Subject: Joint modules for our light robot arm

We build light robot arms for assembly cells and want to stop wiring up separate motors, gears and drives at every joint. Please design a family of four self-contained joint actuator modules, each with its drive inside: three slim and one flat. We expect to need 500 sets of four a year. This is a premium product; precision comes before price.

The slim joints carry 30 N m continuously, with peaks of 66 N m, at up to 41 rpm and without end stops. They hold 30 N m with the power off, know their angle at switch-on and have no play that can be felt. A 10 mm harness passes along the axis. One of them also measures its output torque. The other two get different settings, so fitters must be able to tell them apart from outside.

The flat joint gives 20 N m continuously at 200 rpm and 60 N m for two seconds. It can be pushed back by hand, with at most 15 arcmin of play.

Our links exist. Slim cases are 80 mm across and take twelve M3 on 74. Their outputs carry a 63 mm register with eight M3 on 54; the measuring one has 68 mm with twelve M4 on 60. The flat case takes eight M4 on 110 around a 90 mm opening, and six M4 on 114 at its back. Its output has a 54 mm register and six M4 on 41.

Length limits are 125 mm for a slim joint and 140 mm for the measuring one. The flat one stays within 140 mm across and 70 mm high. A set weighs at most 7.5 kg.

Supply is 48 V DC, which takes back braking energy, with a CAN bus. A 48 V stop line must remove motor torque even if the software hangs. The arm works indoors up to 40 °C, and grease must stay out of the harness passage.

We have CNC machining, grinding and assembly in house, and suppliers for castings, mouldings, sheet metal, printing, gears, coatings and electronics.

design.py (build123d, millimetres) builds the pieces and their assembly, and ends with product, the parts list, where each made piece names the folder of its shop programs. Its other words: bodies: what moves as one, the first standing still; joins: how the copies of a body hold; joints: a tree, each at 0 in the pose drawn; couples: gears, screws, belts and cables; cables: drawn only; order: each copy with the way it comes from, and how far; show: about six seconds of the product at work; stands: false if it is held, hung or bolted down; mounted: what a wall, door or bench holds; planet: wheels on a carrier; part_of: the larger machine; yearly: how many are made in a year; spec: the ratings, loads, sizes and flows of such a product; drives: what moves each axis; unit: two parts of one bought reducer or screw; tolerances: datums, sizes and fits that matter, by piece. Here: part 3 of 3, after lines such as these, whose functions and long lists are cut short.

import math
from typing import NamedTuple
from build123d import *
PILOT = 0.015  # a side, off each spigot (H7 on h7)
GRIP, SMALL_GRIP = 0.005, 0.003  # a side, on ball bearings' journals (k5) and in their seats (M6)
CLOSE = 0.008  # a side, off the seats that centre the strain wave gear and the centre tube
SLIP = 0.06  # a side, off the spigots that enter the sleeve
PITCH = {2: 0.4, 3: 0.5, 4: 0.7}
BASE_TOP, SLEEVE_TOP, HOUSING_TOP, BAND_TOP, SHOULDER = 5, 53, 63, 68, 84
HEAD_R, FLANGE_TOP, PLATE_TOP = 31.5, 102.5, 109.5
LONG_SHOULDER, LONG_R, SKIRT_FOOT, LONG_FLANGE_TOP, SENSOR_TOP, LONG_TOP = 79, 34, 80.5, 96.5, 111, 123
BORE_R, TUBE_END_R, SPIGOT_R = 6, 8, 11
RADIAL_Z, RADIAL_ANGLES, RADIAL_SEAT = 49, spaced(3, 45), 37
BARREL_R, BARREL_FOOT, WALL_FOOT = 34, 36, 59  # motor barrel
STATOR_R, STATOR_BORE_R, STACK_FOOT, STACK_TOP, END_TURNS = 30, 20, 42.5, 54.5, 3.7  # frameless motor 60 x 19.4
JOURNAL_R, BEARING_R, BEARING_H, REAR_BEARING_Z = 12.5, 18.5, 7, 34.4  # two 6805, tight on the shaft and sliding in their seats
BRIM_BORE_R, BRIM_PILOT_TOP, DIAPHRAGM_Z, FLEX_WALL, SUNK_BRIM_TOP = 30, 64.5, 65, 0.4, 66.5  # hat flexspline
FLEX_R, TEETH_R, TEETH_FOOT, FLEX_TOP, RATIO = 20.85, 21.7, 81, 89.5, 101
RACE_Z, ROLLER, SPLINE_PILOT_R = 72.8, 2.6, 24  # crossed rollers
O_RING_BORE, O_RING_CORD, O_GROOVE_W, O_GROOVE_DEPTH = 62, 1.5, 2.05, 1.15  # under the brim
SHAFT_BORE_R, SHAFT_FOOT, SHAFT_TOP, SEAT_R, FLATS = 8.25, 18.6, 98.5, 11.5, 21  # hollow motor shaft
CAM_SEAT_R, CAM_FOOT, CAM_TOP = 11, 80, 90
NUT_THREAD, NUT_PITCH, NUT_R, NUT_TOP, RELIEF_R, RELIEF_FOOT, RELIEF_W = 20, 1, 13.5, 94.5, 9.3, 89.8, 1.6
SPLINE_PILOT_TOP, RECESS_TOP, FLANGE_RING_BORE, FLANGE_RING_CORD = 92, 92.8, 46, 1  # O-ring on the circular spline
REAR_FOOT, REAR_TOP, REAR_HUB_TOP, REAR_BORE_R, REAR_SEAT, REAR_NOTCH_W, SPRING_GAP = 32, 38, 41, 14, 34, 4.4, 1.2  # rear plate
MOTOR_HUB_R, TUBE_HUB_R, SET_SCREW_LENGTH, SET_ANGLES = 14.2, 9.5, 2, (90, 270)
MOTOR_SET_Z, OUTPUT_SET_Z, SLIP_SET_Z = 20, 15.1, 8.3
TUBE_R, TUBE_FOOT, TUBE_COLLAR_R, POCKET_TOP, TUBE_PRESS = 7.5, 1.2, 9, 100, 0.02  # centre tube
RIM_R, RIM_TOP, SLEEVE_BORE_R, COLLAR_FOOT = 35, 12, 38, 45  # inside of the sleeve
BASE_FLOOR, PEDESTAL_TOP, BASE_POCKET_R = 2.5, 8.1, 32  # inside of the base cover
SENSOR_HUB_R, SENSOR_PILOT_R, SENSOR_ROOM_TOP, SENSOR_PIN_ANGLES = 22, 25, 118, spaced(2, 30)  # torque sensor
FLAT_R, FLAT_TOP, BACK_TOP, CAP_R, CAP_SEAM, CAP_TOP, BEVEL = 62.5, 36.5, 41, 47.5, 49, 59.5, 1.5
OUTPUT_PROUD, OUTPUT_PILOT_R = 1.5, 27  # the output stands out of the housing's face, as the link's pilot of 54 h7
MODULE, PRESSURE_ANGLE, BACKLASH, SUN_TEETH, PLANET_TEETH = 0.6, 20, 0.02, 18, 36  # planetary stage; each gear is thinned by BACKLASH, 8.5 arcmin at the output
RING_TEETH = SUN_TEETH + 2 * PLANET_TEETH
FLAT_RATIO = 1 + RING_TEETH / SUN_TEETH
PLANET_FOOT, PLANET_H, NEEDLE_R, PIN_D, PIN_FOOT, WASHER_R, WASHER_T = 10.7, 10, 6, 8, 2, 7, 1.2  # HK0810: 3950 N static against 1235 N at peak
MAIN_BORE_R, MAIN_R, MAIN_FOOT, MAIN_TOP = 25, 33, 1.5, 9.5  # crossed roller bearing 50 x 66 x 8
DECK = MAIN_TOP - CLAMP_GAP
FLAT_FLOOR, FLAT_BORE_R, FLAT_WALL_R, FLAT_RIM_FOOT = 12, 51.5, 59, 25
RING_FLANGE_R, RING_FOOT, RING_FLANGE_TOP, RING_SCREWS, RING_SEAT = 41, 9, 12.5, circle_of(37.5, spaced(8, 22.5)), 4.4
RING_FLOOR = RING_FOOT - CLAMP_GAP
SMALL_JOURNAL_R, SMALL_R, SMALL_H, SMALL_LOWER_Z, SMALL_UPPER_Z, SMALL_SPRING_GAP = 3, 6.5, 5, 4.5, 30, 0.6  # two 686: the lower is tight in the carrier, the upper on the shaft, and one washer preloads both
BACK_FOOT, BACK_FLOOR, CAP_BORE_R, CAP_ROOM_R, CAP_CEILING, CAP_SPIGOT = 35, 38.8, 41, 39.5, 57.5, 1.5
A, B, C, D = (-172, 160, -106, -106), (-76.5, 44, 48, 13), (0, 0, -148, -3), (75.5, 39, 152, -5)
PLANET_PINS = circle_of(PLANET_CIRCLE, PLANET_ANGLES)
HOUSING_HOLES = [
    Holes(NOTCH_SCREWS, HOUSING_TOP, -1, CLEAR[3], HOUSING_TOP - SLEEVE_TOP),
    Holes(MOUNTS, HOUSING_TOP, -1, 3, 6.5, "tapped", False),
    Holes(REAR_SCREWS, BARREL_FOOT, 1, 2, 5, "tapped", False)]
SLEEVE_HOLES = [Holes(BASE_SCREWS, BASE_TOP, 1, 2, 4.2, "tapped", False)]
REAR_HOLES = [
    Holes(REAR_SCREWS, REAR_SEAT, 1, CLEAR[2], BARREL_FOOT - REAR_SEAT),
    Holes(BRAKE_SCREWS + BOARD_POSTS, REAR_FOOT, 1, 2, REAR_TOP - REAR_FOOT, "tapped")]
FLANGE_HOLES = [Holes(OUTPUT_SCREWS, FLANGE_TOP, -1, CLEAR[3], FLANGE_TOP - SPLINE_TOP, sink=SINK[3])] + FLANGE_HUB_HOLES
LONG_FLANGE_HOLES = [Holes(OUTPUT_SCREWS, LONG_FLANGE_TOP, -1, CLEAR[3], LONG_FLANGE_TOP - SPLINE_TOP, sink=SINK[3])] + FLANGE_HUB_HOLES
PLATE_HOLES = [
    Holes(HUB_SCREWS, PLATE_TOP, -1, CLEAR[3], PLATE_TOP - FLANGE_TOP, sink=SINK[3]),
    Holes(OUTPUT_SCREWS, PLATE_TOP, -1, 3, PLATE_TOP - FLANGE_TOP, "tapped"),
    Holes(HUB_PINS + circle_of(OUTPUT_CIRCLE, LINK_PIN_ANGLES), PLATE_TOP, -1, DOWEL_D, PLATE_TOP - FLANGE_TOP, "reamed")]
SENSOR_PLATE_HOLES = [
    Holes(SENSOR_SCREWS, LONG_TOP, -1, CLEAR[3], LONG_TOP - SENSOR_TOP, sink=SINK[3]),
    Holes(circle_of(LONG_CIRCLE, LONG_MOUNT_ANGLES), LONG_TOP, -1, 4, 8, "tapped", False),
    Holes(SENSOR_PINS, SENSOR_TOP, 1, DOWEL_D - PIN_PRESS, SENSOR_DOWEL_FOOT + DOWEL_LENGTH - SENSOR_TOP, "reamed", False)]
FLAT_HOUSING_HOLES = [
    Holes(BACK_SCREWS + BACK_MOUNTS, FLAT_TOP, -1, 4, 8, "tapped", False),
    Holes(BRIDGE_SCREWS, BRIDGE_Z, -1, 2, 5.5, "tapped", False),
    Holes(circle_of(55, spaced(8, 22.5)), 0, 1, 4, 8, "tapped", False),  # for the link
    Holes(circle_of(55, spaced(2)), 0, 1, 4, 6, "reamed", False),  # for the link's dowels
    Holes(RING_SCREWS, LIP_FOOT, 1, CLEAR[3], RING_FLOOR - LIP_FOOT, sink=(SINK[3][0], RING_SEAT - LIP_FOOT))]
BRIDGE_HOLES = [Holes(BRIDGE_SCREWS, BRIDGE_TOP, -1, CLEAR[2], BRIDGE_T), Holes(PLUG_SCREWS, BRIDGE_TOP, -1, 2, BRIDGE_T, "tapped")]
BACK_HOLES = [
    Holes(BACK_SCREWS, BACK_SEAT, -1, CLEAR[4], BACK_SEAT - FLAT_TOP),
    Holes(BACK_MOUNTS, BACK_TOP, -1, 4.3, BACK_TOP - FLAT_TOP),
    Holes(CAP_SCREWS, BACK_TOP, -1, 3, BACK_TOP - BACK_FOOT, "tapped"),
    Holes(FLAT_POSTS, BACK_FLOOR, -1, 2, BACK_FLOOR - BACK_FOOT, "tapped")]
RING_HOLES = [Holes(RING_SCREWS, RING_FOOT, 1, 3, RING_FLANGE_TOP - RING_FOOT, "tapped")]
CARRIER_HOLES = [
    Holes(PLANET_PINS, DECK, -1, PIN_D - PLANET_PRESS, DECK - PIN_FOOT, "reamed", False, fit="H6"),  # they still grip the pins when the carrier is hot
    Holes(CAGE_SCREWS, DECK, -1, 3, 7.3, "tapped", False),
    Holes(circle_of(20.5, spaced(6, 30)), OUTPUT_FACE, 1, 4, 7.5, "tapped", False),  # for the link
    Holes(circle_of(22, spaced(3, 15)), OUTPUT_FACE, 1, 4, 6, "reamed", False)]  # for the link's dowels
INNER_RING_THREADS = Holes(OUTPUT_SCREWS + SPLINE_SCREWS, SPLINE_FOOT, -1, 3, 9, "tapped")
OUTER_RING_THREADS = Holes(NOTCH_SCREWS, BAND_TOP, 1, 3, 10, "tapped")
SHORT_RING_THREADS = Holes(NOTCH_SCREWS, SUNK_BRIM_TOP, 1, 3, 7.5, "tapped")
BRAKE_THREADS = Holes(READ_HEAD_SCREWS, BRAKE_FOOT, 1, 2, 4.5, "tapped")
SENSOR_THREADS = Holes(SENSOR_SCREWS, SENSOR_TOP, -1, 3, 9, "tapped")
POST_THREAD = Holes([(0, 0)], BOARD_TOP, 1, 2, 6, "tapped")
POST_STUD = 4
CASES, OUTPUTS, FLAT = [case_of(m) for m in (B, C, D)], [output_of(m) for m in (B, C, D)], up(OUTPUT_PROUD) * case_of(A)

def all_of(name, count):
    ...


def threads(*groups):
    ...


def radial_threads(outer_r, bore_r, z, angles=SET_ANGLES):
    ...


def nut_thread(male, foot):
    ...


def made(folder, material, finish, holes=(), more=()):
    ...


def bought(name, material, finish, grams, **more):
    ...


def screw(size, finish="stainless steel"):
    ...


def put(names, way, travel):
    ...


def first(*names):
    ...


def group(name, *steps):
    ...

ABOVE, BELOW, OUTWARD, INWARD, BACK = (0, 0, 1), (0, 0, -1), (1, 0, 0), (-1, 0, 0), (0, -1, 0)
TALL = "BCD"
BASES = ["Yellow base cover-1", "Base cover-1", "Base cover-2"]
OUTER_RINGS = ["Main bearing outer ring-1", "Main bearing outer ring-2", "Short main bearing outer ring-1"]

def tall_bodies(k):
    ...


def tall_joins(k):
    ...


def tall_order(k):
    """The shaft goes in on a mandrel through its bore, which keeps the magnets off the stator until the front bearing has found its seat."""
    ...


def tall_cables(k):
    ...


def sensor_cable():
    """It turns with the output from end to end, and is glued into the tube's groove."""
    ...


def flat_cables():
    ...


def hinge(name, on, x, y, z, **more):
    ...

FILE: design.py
def held(face, register, *features):
    return {"general": "ISO 2768-mK", "datums": [face, register], "features": list(features)}


def fit(r, z, size, position=None):
    return {"at": [r, 0, z], "size": size, **({"position": position} if position else {})}


def reamed_holes(g, **more):
    return [{"at": [x, y, g.z + g.way * g.depth / 2], "d": g.d, "size": g.fit, **more} for x, y in g.at]


def dowel_holes(g):
    return reamed_holes(g, position=0.02)


def level(r, z, place=0.05):
    return {"at": [r, 0, z], "place": place}


SOFT_ALLOY, HARD_ALLOY, GEAR_STEEL, SHAFT_STEEL = "aluminium 6061-T6", "aluminium 7075-T6", "case-hardening steel 16MnCr5", "alloy steel 42CrMo4"
BLACK, BRIGHT = "#22232b anodised aluminium", "aluminium"
REDUCER, MAIN_BEARING = "strain wave reducer size 17, hollow hat type, 101:1", "crossed roller bearing 45 x 80 for size 17, with bolt holes"
# B, C, D: 246 degrees a second is 4141 rpm and 41.6 V; 30 N m take 4.4 A and 2.4 V more, 66 N m take 8.5 A.
# A: 1200 degrees a second is 1200 rpm and 41.5 V; 20 N m take 10.5 A and 2.9 V more, 60 N m take 31 A.
MOTOR = "frameless motor 60 x 19.4, 48 V 7.2 A, 0.69 N m, 0.096 N m/A, 0.55 ohm, with thermistor"
FLAT_MOTOR = "frameless outer-rotor motor 101 x 18.5, 48 V 11 A, 3.6 N m, 0.33 N m/A, 0.28 ohm, with thermistor"
BRAKE, CARRIER_BEARING = "spring-applied brake 50 x 11, 48 V 5 W, 0.5 N m", "crossed roller bearing RA5008 50 x 66 x 8, sealed"
TUBE_BEARING, SLIP_RING = "ball bearing 6702-2RS 15 x 21 x 4", "pancake slip ring 15 x 29, 4 ways, 2 A, gold on gold"
STUD_THREAD = {"male": True, "d": 2, "pitch": PITCH[2], "from": [0, 0, REAR_FOOT], "to": [0, 0, REAR_FOOT + POST_STUD]}
BACK_THREAD = {"male": True, "d": 4, "pitch": PITCH[4], "from": [0, 0, 0], "to": [0, 0, -8]}
FLANGE_DATUMS = [SENSOR_HUB_R - 1, 0, FLANGE_TOP], [SPIGOT_R - PILOT, 0, FLANGE_TOP + 2]
TUBE_SEAT, TUBE_END = fit(TUBE_END_R, FLANGE_TOP + 2, "H7"), fit(-TUBE_END_R - TUBE_PRESS, FLANGE_TOP + 2, "js7")
PLANET_AT = [(FLAT * Pos(x, y, PLANET_FOOT + PLANET_H / 2)).position for x, y in PLANET_PINS]

product = {
    "name": "Robot joint actuator modules",
    "yearly": 500,

    "pieces": {
        "Motor housing": made("motor_housing", SOFT_ALLOY, BLACK, HOUSING_HOLES, radial_threads(BARREL_R, STATOR_R, RADIAL_Z, RADIAL_ANGLES)),
        "Sleeve": made("sleeve", SOFT_ALLOY, BLACK, SLEEVE_HOLES),
        "Base cover": made("base_cover", SOFT_ALLOY, BLACK),
        "Yellow base cover": made("base_cover", SOFT_ALLOY, "#efbb4e anodised aluminium"),
        "Rear plate": made("rear_plate", SOFT_ALLOY, BRIGHT, REAR_HOLES),
        "Motor shaft": made("motor_shaft", SHAFT_STEEL, "steel", more=nut_thread(True, RELIEF_FOOT + RELIEF_W)),
        "Centre tube": made("centre_tube", "stainless steel 303", "stainless steel"),
        "Sensor tube": made("sensor_tube", "stainless steel 303", "stainless steel"),
        "Output flange": made("output_flange", HARD_ALLOY, BRIGHT, FLANGE_HOLES),
        "Long flange": made("long_flange", HARD_ALLOY, BRIGHT, LONG_FLANGE_HOLES),
        "Output plate": made("output_plate", HARD_ALLOY, BRIGHT, PLATE_HOLES),
        "Sensor plate": made("sensor_plate", HARD_ALLOY, BRIGHT, SENSOR_PLATE_HOLES),
        "Thermal pad": made("thermal_pad", "silicone", "#7fa6c9 rubber"),
        "Flat thermal pad": made("flat_thermal_pad", "silicone", "#7fa6c9 rubber"),
        "Ring drive board": made("ring_drive_board", "FR4", "green"),
        "Disc drive board": made("disc_drive_board", "FR4", "green"),
        "Flat housing": made("flat_housing", SOFT_ALLOY, BLACK, FLAT_HOUSING_HOLES),
        "Lead guard": made("lead_guard", "PA12", "black plastic"),
        "Lead bridge": made("lead_bridge", "stainless steel 304", "stainless steel", BRIDGE_HOLES),
        "Back plate": made("back_plate", SOFT_ALLOY, BRIGHT, BACK_HOLES),
        "Spacer ring": made("spacer_ring", SOFT_ALLOY, BRIGHT),
        "Drive cover": made("drive_cover", SOFT_ALLOY, BRIGHT),
        "Ring gear": made("ring_gear", SHAFT_STEEL, "steel", RING_HOLES),
        "Sun gear shaft": made("sun_shaft", GEAR_STEEL, "steel"),
        "Planet gear": made("planet_gear", GEAR_STEEL, "steel"),
        "Carrier flange": made("carrier_flange", HARD_ALLOY, BRIGHT, CARRIER_HOLES),
        "Planet cage": made("planet_cage", HARD_ALLOY, BRIGHT),
        "Rotor bell": made("rotor_bell", HARD_ALLOY, BRIGHT),
        "Magnet holder": made("magnet_holder", "brass C360", "brass"),
        "Stator": bought(MOTOR, "steel", "copper", 105),
        "Rotor": bought(MOTOR, "steel", "steel", 40),
        "Flat stator": bought(FLAT_MOTOR, "steel", "copper", 300),
        "Flat rotor": bought(FLAT_MOTOR, "steel", "steel", 140),
        "Flexspline": bought(REDUCER, "steel", "stainless steel", 88),
        "Short flexspline": bought(REDUCER, "steel", "stainless steel", 64),
        "Circular spline": bought(REDUCER, "steel", "stainless steel", 64),
        "Wave generator": bought(REDUCER, "steel", "steel", 45),
        "Main bearing outer ring": bought(MAIN_BEARING, "steel", "blackened steel", 215, threads=threads(OUTER_RING_THREADS)),
        "Short main bearing outer ring": bought(MAIN_BEARING, "steel", "blackened steel", 170, threads=threads(SHORT_RING_THREADS)),
        "Main bearing inner ring": bought(MAIN_BEARING, "steel", "steel", 140, threads=threads(INNER_RING_THREADS)),
        "Carrier bearing inner ring": bought(CARRIER_BEARING, "steel", "steel", 32),
        "Carrier bearing outer ring": bought(CARRIER_BEARING, "steel", "steel", 48),
        "Motor bearing inner ring": {"bought": "BEARING 6805"},
        "Motor bearing outer ring": {"bought": "BEARING 6805"},
        "Sun bearing inner ring": {"bought": "BEARING 686"},
        "Sun bearing outer ring": {"bought": "BEARING 686"},
        "Tube bearing inner ring": bought(TUBE_BEARING, "steel", "steel", 1.3),
        "Tube bearing outer ring": bought(TUBE_BEARING, "steel", "steel", 2.2),
        "Tube circlip": bought("circlip DIN 471 15 x 1", "spring steel", "blackened steel", 0.7, flexible=True),
        "Planet needle bearing": bought("drawn cup needle bearing HK0810 8 x 12 x 10", "steel", "steel", 3.4),
        "Planet thrust washer": bought("hardened shim washer DIN 988 8 x 14 x 1.2", "steel", "steel", 1),
        "Preload spring washer": bought("bearing preload wave spring 36.6 x 30.6 x 0.45, free height 2.6, 120 N at 1.2", "spring steel", "steel", 1.2, flexible=True),
        "Sun spring washer": bought("bearing preload wave washer 12.6 x 10 x 0.2, three waves, free height 1.1, 23 N at 0.6", "spring steel", "steel", 0.1, flexible=True),
        "Output seal": bought("radial shaft seal 60 x 69 x 3", "rubber NBR", "#b9bcc8 rubber", 5),
        "Shaft seal": bought("radial shaft seal 24 x 32 x 4", "rubber FKM", "brown rubber", 2),
        "Housing O-ring": {"bought": f"ORING {O_RING_BORE}x{O_RING_CORD}"},
        "Flange O-ring": {"bought": f"ORING {FLANGE_RING_BORE}x{FLANGE_RING_CORD}"},
        "Nose seal": bought("radial shaft seal 18 x 24 x 3", "rubber NBR", "black rubber", 1.2),
        "Lock nut": bought("slotted lock nut M20 x 1, thin", "steel", "blackened steel", 8, threads=nut_thread(False, CAM_TOP)),
        "Brake body": bought(BRAKE, "steel", "zinc steel", 95, threads=threads(BRAKE_THREADS)),
        "Brake disc": bought(BRAKE, "steel", "dark grey paint", 10),
        "Motor encoder ring": bought("magnetic encoder ring 37, two tracks, on a hub for set screws", "steel", "dark grey plastic", 11, threads=radial_threads(MOTOR_HUB_R, SEAT_R, MOTOR_SET_Z)),
        "Output encoder ring": bought("magnetic encoder ring 25, two tracks, on a hub for set screws", "steel", "dark grey plastic", 5, threads=radial_threads(TUBE_HUB_R, TUBE_R, OUTPUT_SET_Z)),
        "Encoder read head": bought("dual absolute encoder read head, 19 bit, 3.3 V 0.2 W", "FR4", "#1c3f8c plastic", 8),
        "Torque sensor": bought("joint torque sensor 100 N m, 68 x 14, 12 V 0.3 W", "aluminium", BRIGHT, 115, threads=threads(SENSOR_THREADS)),
        "Slip ring": bought(SLIP_RING, "brass", "brass", 5, threads=radial_threads(TUBE_HUB_R, TUBE_R, SLIP_SET_Z)),
        "Slip ring brushes": bought(SLIP_RING, "PA6", "black plastic", 0.2),
        "Encoder magnet": bought("disc magnet 6 x 2.5, N35SH, magnetised across its diameter", "NdFeB", "chrome", 0.53),
        "Board standoff": bought("hexagon standoff M2 x 20, male and female", "brass", "brass", 2.2, threads=[*threads(POST_THREAD), STUD_THREAD]),
        "Board spacer": bought("round spacer 2.2 x 4 x 3", "brass", "brass", 0.2),
        "Motor socket": bought("Molex Micro-Fit 3.0 header, 3 ways, 8.5 A", "PA6", "black plastic", 0.8),
        "Motor plug": bought("Molex Micro-Fit 3.0 receptacle, 3 ways, 8.5 A", "PA6", "black plastic", 0.8),
        "Flat motor plug": bought("blind-mate panel plug, 3 power pins of 35 A and 2 signal pins", "PA6", "black plastic", 2.5),
        "Flat motor socket": bought("blind-mate board socket, bottom entry, 3 power contacts of 35 A and 2 signal contacts", "PA6", "black plastic", 2.5),
        "Flat power socket": bought("round keyed push-pull board socket 10, 2 power pins of 15 A and 4 signal pins", "PA6", "black plastic", 1.5),
        "Power socket": bought("XT30UPB-M connector, 15 A", "PA6", "yellow plastic", 1),
        **{f"{name} socket": bought(f"JST GH header, {ways} ways", "PA6", "white plastic", 0.2) for name, ways in (("Thermistor", 2), ("Brake", 3), ("Bus", 4), ("Encoder", 6))},
        **{f"{name} plug": bought(f"JST GH housing, {ways} ways", "PA6", "white plastic", 0.2) for name, ways in (("Thermistor", 2), ("Brake", 3), ("Encoder", 6))},
        **{f"{name} dowel": bought("hardened dowel pin ISO 8734 3 m6 x 10", "steel", "steel", 0.55) for name in ("Hub", "Sensor plate")},
        "Planet pin": bought("hardened dowel pin 8 h6 x 24, ground, 60 HRC", "steel", "steel", 9.4),
        **{f"{name} screw": screw("M2x6") for name in ("Rear plate", "Brake", "Read head", "Board", "Base", "Bridge")},
        **{f"{name} set screw": {"bought": f"ISO4026 M2x{SET_SCREW_LENGTH}"} for name in ("Motor ring", "Output ring", "Slip ring")},
        # The M3 cap screws are of class 12.9, tightened to 3.5 kN: the six on a hub grip 54 N m, and its six dowels take 66 N m at 610 N each
        **{name: screw("M3x10", "zinc steel") for name in ("Spline screw, thread lock", "Hub screw")},
        **{f"{name} screw": screw("M3x16", "zinc steel") for name in ("Short flange", "Sensor plate")},
        **{f"{name} screw": screw("M3x20", "zinc steel") for name in ("Flange", "Cage", "Cover")},
        "Housing screw": screw("M3x20", "blackened steel"),
        "Short housing screw": screw("M3x16", "blackened steel"),
        "Sleeve screw": screw("M2x6", "blackened steel"),
        "Plug screw": screw("M2x4"),
        "Disc board screw": screw("M2x8"),
        "Ring gear screw": screw("M3x8", "zinc steel"),
        "Back plate screw": bought("low head cap screw DIN 7984 M4 x 8, thread lock", "steel", "zinc steel", 1.3, threads=[BACK_THREAD]),
    },
    "bodies": {
        "cases": ["Motor housing-1"],  # the four cases are separate, each bolted to a link of its own; they stand as one fixed body
        **tall_bodies(0), **tall_bodies(1), **tall_bodies(2),
        "A output": ["Carrier flange-1", "Planet cage-1", "Carrier bearing inner ring-1", "Sun bearing outer ring-1", *all_of("Planet pin", 3),
                     *all_of("Planet thrust washer", 6), *all_of("Cage screw", 6)],
        "A rotor": ["Sun gear shaft-1", "Rotor bell-1", "Flat rotor-1", "Magnet holder-1", "Encoder magnet-1", *all_of("Sun bearing inner ring", 2)],
        **{f"A planet {n}": [f"Planet gear-{n}", f"Planet needle bearing-{n}"] for n in (1, 2, 3)},
    },
    # Glue is retaining compound, and a bonded rotor or stator is not taken off again. The stators take a toughened epoxy that is cured at 100 C:
    # the aluminium shrinks onto them as it cools, and the bond is in compression at any working temperature
    # Every screw and the lock nut go in with medium thread lock; the faces between brim, main bearing and circular spline take flange sealant
    # A's teeth, needle bearings and thrust washers take 2 g of synthetic EP gear grease, NLGI 2, for 150 C
    # Heat paste fills the gap under A's ring gear, which carries the stator's heat to the housing
    # Lip seals are drawn as fitted, without the oversize of rim and lip
    "joins": [
        *tall_joins(0), *tall_joins(1), *tall_joins(2), *[[dowel, "Sensor plate-1", "press"] for dowel in all_of("Sensor plate dowel", 2)],
        *[[f"Tube circlip-{n}", f"Centre tube-{n}", "snap"] for n in (1, 2)],
        ["Flat power socket-1", "Disc drive board-1", "solder"], ["Flat motor socket-1", "Disc drive board-1", "solder"], ["Lead guard-1", "Flat housing-1", "glue"],
        *[[f"Thermal pad-{n}", base, "glue"] for n, base in enumerate(BASES, 1)], ["Flat thermal pad-1", "Back plate-1", "glue"],  # the pads are self-adhesive on one side
        ["Flat stator-1", "Ring gear-1", "glue"], ["Flat rotor-1", "Rotor bell-1", "glue"], ["Rotor bell-1", "Sun gear shaft-1", "glue"],
        ["Carrier bearing inner ring-1", "Carrier flange-1", "glue"], ["Carrier bearing outer ring-1", "Flat housing-1", "glue"],
        ["Magnet holder-1", "Sun gear shaft-1", "glue"], ["Encoder magnet-1", "Magnet holder-1", "glue"], ["Sun bearing outer ring-1", "Carrier flange-1", "press"],
        ["Sun bearing inner ring-2", "Sun gear shaft-1", "press"],
        *[[f"Planet pin-{n}", "Carrier flange-1", "press"] for n in (1, 2, 3)], *[[f"Planet needle bearing-{n}", f"Planet gear-{n}", "press"] for n in (1, 2, 3)],
    ],
    "joints": [
        hinge("A output", "cases", *A[:2], OUTPUT_PROUD + (MAIN_FOOT + MAIN_TOP) / 2), hinge("A rotor", "cases", *A[:2], OUTPUT_PROUD + SMALL_UPPER_Z),
        *[hinge(f"A planet {n}", "A output", *at) for n, at in enumerate(PLANET_AT, 1)],
        *[hinge(f"{name} output", "cases", *module[:2], RACE_Z) for name, module in zip(TALL, (B, C, D))],
        *[hinge(f"{name} rotor", "cases", *module[:2], WALL_FOOT) for name, module in zip(TALL, (B, C, D))],
    ],
    "couples": [  # the strain wave sets have 200 and 202 teeth, which are not drawn
        *[{"follows": f"{name} rotor", "drive": f"{name} output", "ratio": RATIO, "between": [f"Wave generator-{n}", f"Circular spline-{n}"], "unit": True} for n, name in enumerate(TALL, 1)],
        *[{"follows": f"A planet {n}", "drive": "A output", "ratio": -RING_TEETH / PLANET_TEETH, "between": [f"Planet gear-{n}", "Ring gear-1"], "planet": True} for n in (1, 2, 3)],
        {"follows": "A rotor", "drive": "A output", "ratio": FLAT_RATIO, "between": ["Sun gear shaft-1", "Planet gear-1"], "planet": True},
    ],
    "drives": [
        {"joint": "A output", "by": ["Flat stator-1", "Flat rotor-1"], "rated": 20, "peak": 60, "speed": 1200, "brake": False},
        *[{"joint": f"{name} output", "by": [f"Stator-{n}", f"Rotor-{n}"], "rated": 30, "peak": 66, "speed": 246, "brake": True} for n, name in enumerate(TALL, 1)],
    ],
    # Rails, on each module's own drive board:
    #   48 V from the robot's supply at J1 (9 A at most in B, C and D; 15 A in A) feeds the bridge Q1 to Q6 and the brake. All parts on it are of the 100 V class.
    #   The supply takes back the braking energy; above 56 V the drive stops braking.
    #   12 V, 0.3 A, from U2 feeds the torque sensor and, through the stop switch Q8, the gate drivers; 3.3 V, 0.3 A, from U3 feeds controller, bus and encoders.
    # Motor of B, C, D: bridge, J4, red, yellow and blue leads of 0.75 mm2 (4.4 A, 8.5 A at peak). Thermistor: white pair, J5, controller.
    # Motor of A: bridge, J4, leads of 2 mm2 (10.5 A; 31 A for 2 seconds, up to 400 degrees a second), and its thermistor's white pair on the same plug.
    # Brake: black pair, J6, switches Q7 (controller) and Q10 (stop line) in series. Encoders: grey lead, J7.
    # A's encoder is chip U11 on the board. It reads the motor, so the robot starts A from a known pose, within 30 degrees.
    # Torque sensor: orange flat cable in the centre tube's groove, slip ring, brushes J8; its 12 V has a resettable fuse.
    # Bus and stop: J2 and J3 (in A, J1) carry CAN and the 48 V stop line from the robot's stop button. When that opens, Q8 takes the supply from the
    #   gate drivers and Q10 the current from the brake, without the controller, whose break input trips too (A has no brake).
    # The robot's supply and bus leads end at J1 to J3 and are no part of a module; a pair or bundle is drawn as one cable
    "cables": [*tall_cables(0), *tall_cables(1), *tall_cables(2), sensor_cable(), *flat_cables()],
    "order": [
        *[group(f"A planet {n}", first(f"Planet gear-{n}"), put(f"Planet needle bearing-{n}", ABOVE, 10)) for n in (1, 2, 3)],
        group("A carrier", first("Carrier flange-1"), put(["Sun bearing inner ring-1", "Sun bearing outer ring-1"], ABOVE, 10),
              put(["Carrier bearing inner ring-1", "Carrier bearing outer ring-1"], ABOVE, 12), put(all_of("Planet pin", 3), ABOVE, 10),
              put(all_of("Planet thrust washer", 6)[::2], ABOVE, 20), *[put(f"@A planet {n}", ABOVE, 30) for n in (1, 2, 3)],
              put(all_of("Planet thrust washer", 6)[1::2], ABOVE, 20), put("Planet cage-1", ABOVE, 30), put(all_of("Cage screw", 6), ABOVE, 35)),
        group("A ring", first("Ring gear-1"), put("Flat stator-1", ABOVE, 20)),
        group("A bell", first("Rotor bell-1"), put("Flat rotor-1", BELOW, 15)),
        # The upper bearing is pressed on while the sun shaft stands on the anvil; a guide then lowers the whole rotor past the stator and between the planets
        group("A sun", first("Sun gear shaft-1"), put("@A bell", ABOVE, 25), put(["Sun bearing inner ring-2", "Sun bearing outer ring-2"], ABOVE, 10)),
        group("A drive", first("Disc drive board-1"), put(["Flat power socket-1", "Flat motor socket-1"], ABOVE, 10)),
        group("module A", first("Flat housing-1"), put("@A carrier", ABOVE, 40), put("@A ring", ABOVE, 30), put(all_of("Ring gear screw", 8), BELOW, 15),
              put("Lead guard-1", ABOVE, 35), put("@A sun", ABOVE, 40), put("Lead bridge-1", ABOVE, 10), put(all_of("Bridge screw", 2), ABOVE, 15),
              put("Flat motor plug-1", ABOVE, 10), put(all_of("Plug screw", 2), ABOVE, 15), put("Sun spring washer-1", ABOVE, 10),
              put("Magnet holder-1", ABOVE, 10), put("Encoder magnet-1", ABOVE, 10), put("Back plate-1", ABOVE, 25), put(all_of("Back plate screw", 8), ABOVE, 15),
              put(all_of("Board spacer", 4), ABOVE, 10), put("Flat thermal pad-1", ABOVE, 10), put("@A drive", ABOVE, 10), put(all_of("Disc board screw", 4), ABOVE, 15),
              put("Spacer ring-1", ABOVE, 15), put("Drive cover-1", ABOVE, 15), put(all_of("Cover screw", 4), ABOVE, 25)),
        group("D plate", first("Sensor plate-1"), put(all_of("Sensor plate dowel", 2), BELOW, 10)),
        *tall_order(0), *tall_order(1), *tall_order(2),
        first("@module A"), *[put(f"@module {name}", ABOVE, 130) for name in TALL],
    ],
    "show": [
        {"move": {"A output": 180, "B output": 180, "C output": -180, "D output": 180}, "seconds": 1.5},
        {"move": {"A output": -90, "B output": -90, "C output": 90, "D output": -200}, "seconds": 2.5},
        {"move": {"A output": 0, "B output": 0, "C output": 0, "D output": 0}, "seconds": 2},
    ],
    "tolerances": {
        # The gear's pilot and face run true to the motor's seats, and the cam's seat to the journals, as the wave generator has no coupling.
        # Housing, shaft and rear plate hold the preload spring's gap to 1.2, +0.4 -0.15; housing, sleeve, base and rear plate the thermal pad's to 2.3, +-0.4.
        "Motor housing": held([STATOR_R + 2, 0, BARREL_FOOT], [BEARING_R, 0, WALL_FOOT + BEARING_H / 2],
                              fit(BEARING_R, WALL_FOOT + BEARING_H / 2, "H6"), fit(STATOR_R, STACK_FOOT, "H6", 0.015), fit(BRIM_BORE_R - CLOSE, HOUSING_TOP + 0.6, "js6", 0.025),
                              level(BEARING_R - 0.7, WALL_FOOT + BEARING_H), level(BRIM_BORE_R + 4.5, HOUSING_TOP, 0.03), level(BARREL_R + 1, SLEEVE_TOP)),
        "Motor shaft": held([JOURNAL_R + 0.8, 0, WALL_FOOT], [JOURNAL_R + GRIP, 0, WALL_FOOT + BEARING_H / 2],
                            fit(JOURNAL_R + GRIP, WALL_FOOT + BEARING_H / 2, "js5"), fit(JOURNAL_R + GRIP, REAR_BEARING_Z + BEARING_H / 2, "js5", 0.01),
                            {"at": [0, CAM_SEAT_R - CLOSE, (CAM_FOOT + RELIEF_FOOT) / 2], "size": "js5", "position": 0.01},
                            level(JOURNAL_R + 0.8, REAR_BEARING_Z + BEARING_H), level(CAM_SEAT_R + 0.4, CAM_FOOT)),
        "Rear plate": held([STATOR_R + 2, 0, BARREL_FOOT], [STATOR_R, 0, BARREL_FOOT + 1],
                           fit(STATOR_R, BARREL_FOOT + 1, "js6"), fit(BEARING_R, REAR_BEARING_Z + BEARING_H / 2, "H7", 0.015),
                           level(BEARING_R - 2, REAR_BEARING_Z - SPRING_GAP), level(BEARING_R, REAR_FOOT)),
        "Sleeve": held([BARREL_R + 3, 0, SLEEVE_TOP], [BARREL_R, 0, COLLAR_FOOT + 2], level(RIM_R + 2.5, BASE_TOP)),
        "Base cover": held([RIM_R + 2.5, 0, BASE_TOP], [RIM_R - SLIP, 0, BASE_TOP + 1], level(BASE_POCKET_R + 1.2, PEDESTAL_TOP)),
        # The press fit alone holds the centre tube, and with it the output's encoder ring
        **{name: held([-TUBE_END_R - 0.5, 0, POCKET_TOP], TUBE_END["at"], TUBE_END) for name in ("Centre tube", "Sensor tube")},
        "Output flange": held(*FLANGE_DATUMS, TUBE_SEAT),
        "Long flange": held(*FLANGE_DATUMS, TUBE_SEAT, *dowel_holes(LONG_FLANGE_HOLES[2])),
        "Sensor plate": held([SENSOR_PILOT_R + 1.5, 0, SENSOR_TOP], [SENSOR_PILOT_R, 0, SENSOR_TOP + 1], *dowel_holes(SENSOR_PLATE_HOLES[2])),
        # The output bearing of A is nipped whatever its width: both presser flanges stay 0.2, -0.2 +0.1, clear of their seats
        "Flat housing": held([MAIN_R - 1, 0, MAIN_FOOT], [MAIN_R + PILOT, 0, RING_FOOT - 3],
                             fit(MAIN_R + PILOT, RING_FOOT - 3, "H7"), fit(RING_FLANGE_R, RING_FOOT + 1.5, "H7", 0.03), level(RING_FLANGE_R - 1, RING_FLOOR, 0.03), level(FLAT_R - 1, FLAT_TOP)),
        "Ring gear": held([MAIN_R - 1.5, 0, MAIN_TOP], [RING_FLANGE_R - PILOT, 0, RING_FOOT + 1.5], fit(RING_FLANGE_R - PILOT, RING_FOOT + 1.5, "h7"), level(RING_FLANGE_R - 1, RING_FOOT, 0.03)),
        "Carrier flange": held([MAIN_BORE_R + 1, 0, MAIN_FOOT], [MAIN_BORE_R - PILOT, 0, RING_FOOT - 3],
                               fit(MAIN_BORE_R - PILOT, RING_FOOT - 3, "js6"), fit(OUTPUT_PILOT_R, 0, "h7", 0.03), level(SMALL_R + 2, DECK, 0.03), *reamed_holes(CARRIER_HOLES[0]),
                               level(SMALL_R - 0.5, SMALL_LOWER_Z)),
        # Housing, carrier flange, sun shaft and back plate keep the gap for the sun's wave washer within its travel
        "Sun gear shaft": held([SMALL_JOURNAL_R + 0.5, 0, SMALL_UPPER_Z], [SMALL_JOURNAL_R + SMALL_GRIP, 0, SMALL_UPPER_Z + SMALL_H / 2], level(SMALL_JOURNAL_R + 0.5, SMALL_LOWER_Z + SMALL_H)),
        "Back plate": held([FLAT_R - 1, 0, FLAT_TOP], [FLAT_BORE_R - PILOT, 0, BACK_FOOT + 1], level(SMALL_R - 1, SMALL_UPPER_Z + SMALL_H + SMALL_SPRING_GAP)),
        # The pin holes of each pair are reamed through both pieces as a set; the programs ream each piece alone
        "together": [["Carrier flange", "Planet cage"], ["Output flange", "Output plate"]],
    },
    "stands": False,
    "mounted": ["Flat housing-1", *OUTER_RINGS],  # eight M4 under A, twelve M3 through each shoulder; sleeve and base cover carry no torque
    "part_of": "robot arm",
    "spec": {
        "grams": 6550,  # an estimate: 1.6 kg, twice 1.55 kg and 1.85 kg
        "volts": 48,
        "loads": [{"joint": "A output", "newton_metres": 20}, *[{"joint": f"{name} output", "newton_metres": 30} for name in TALL]],
    },
}
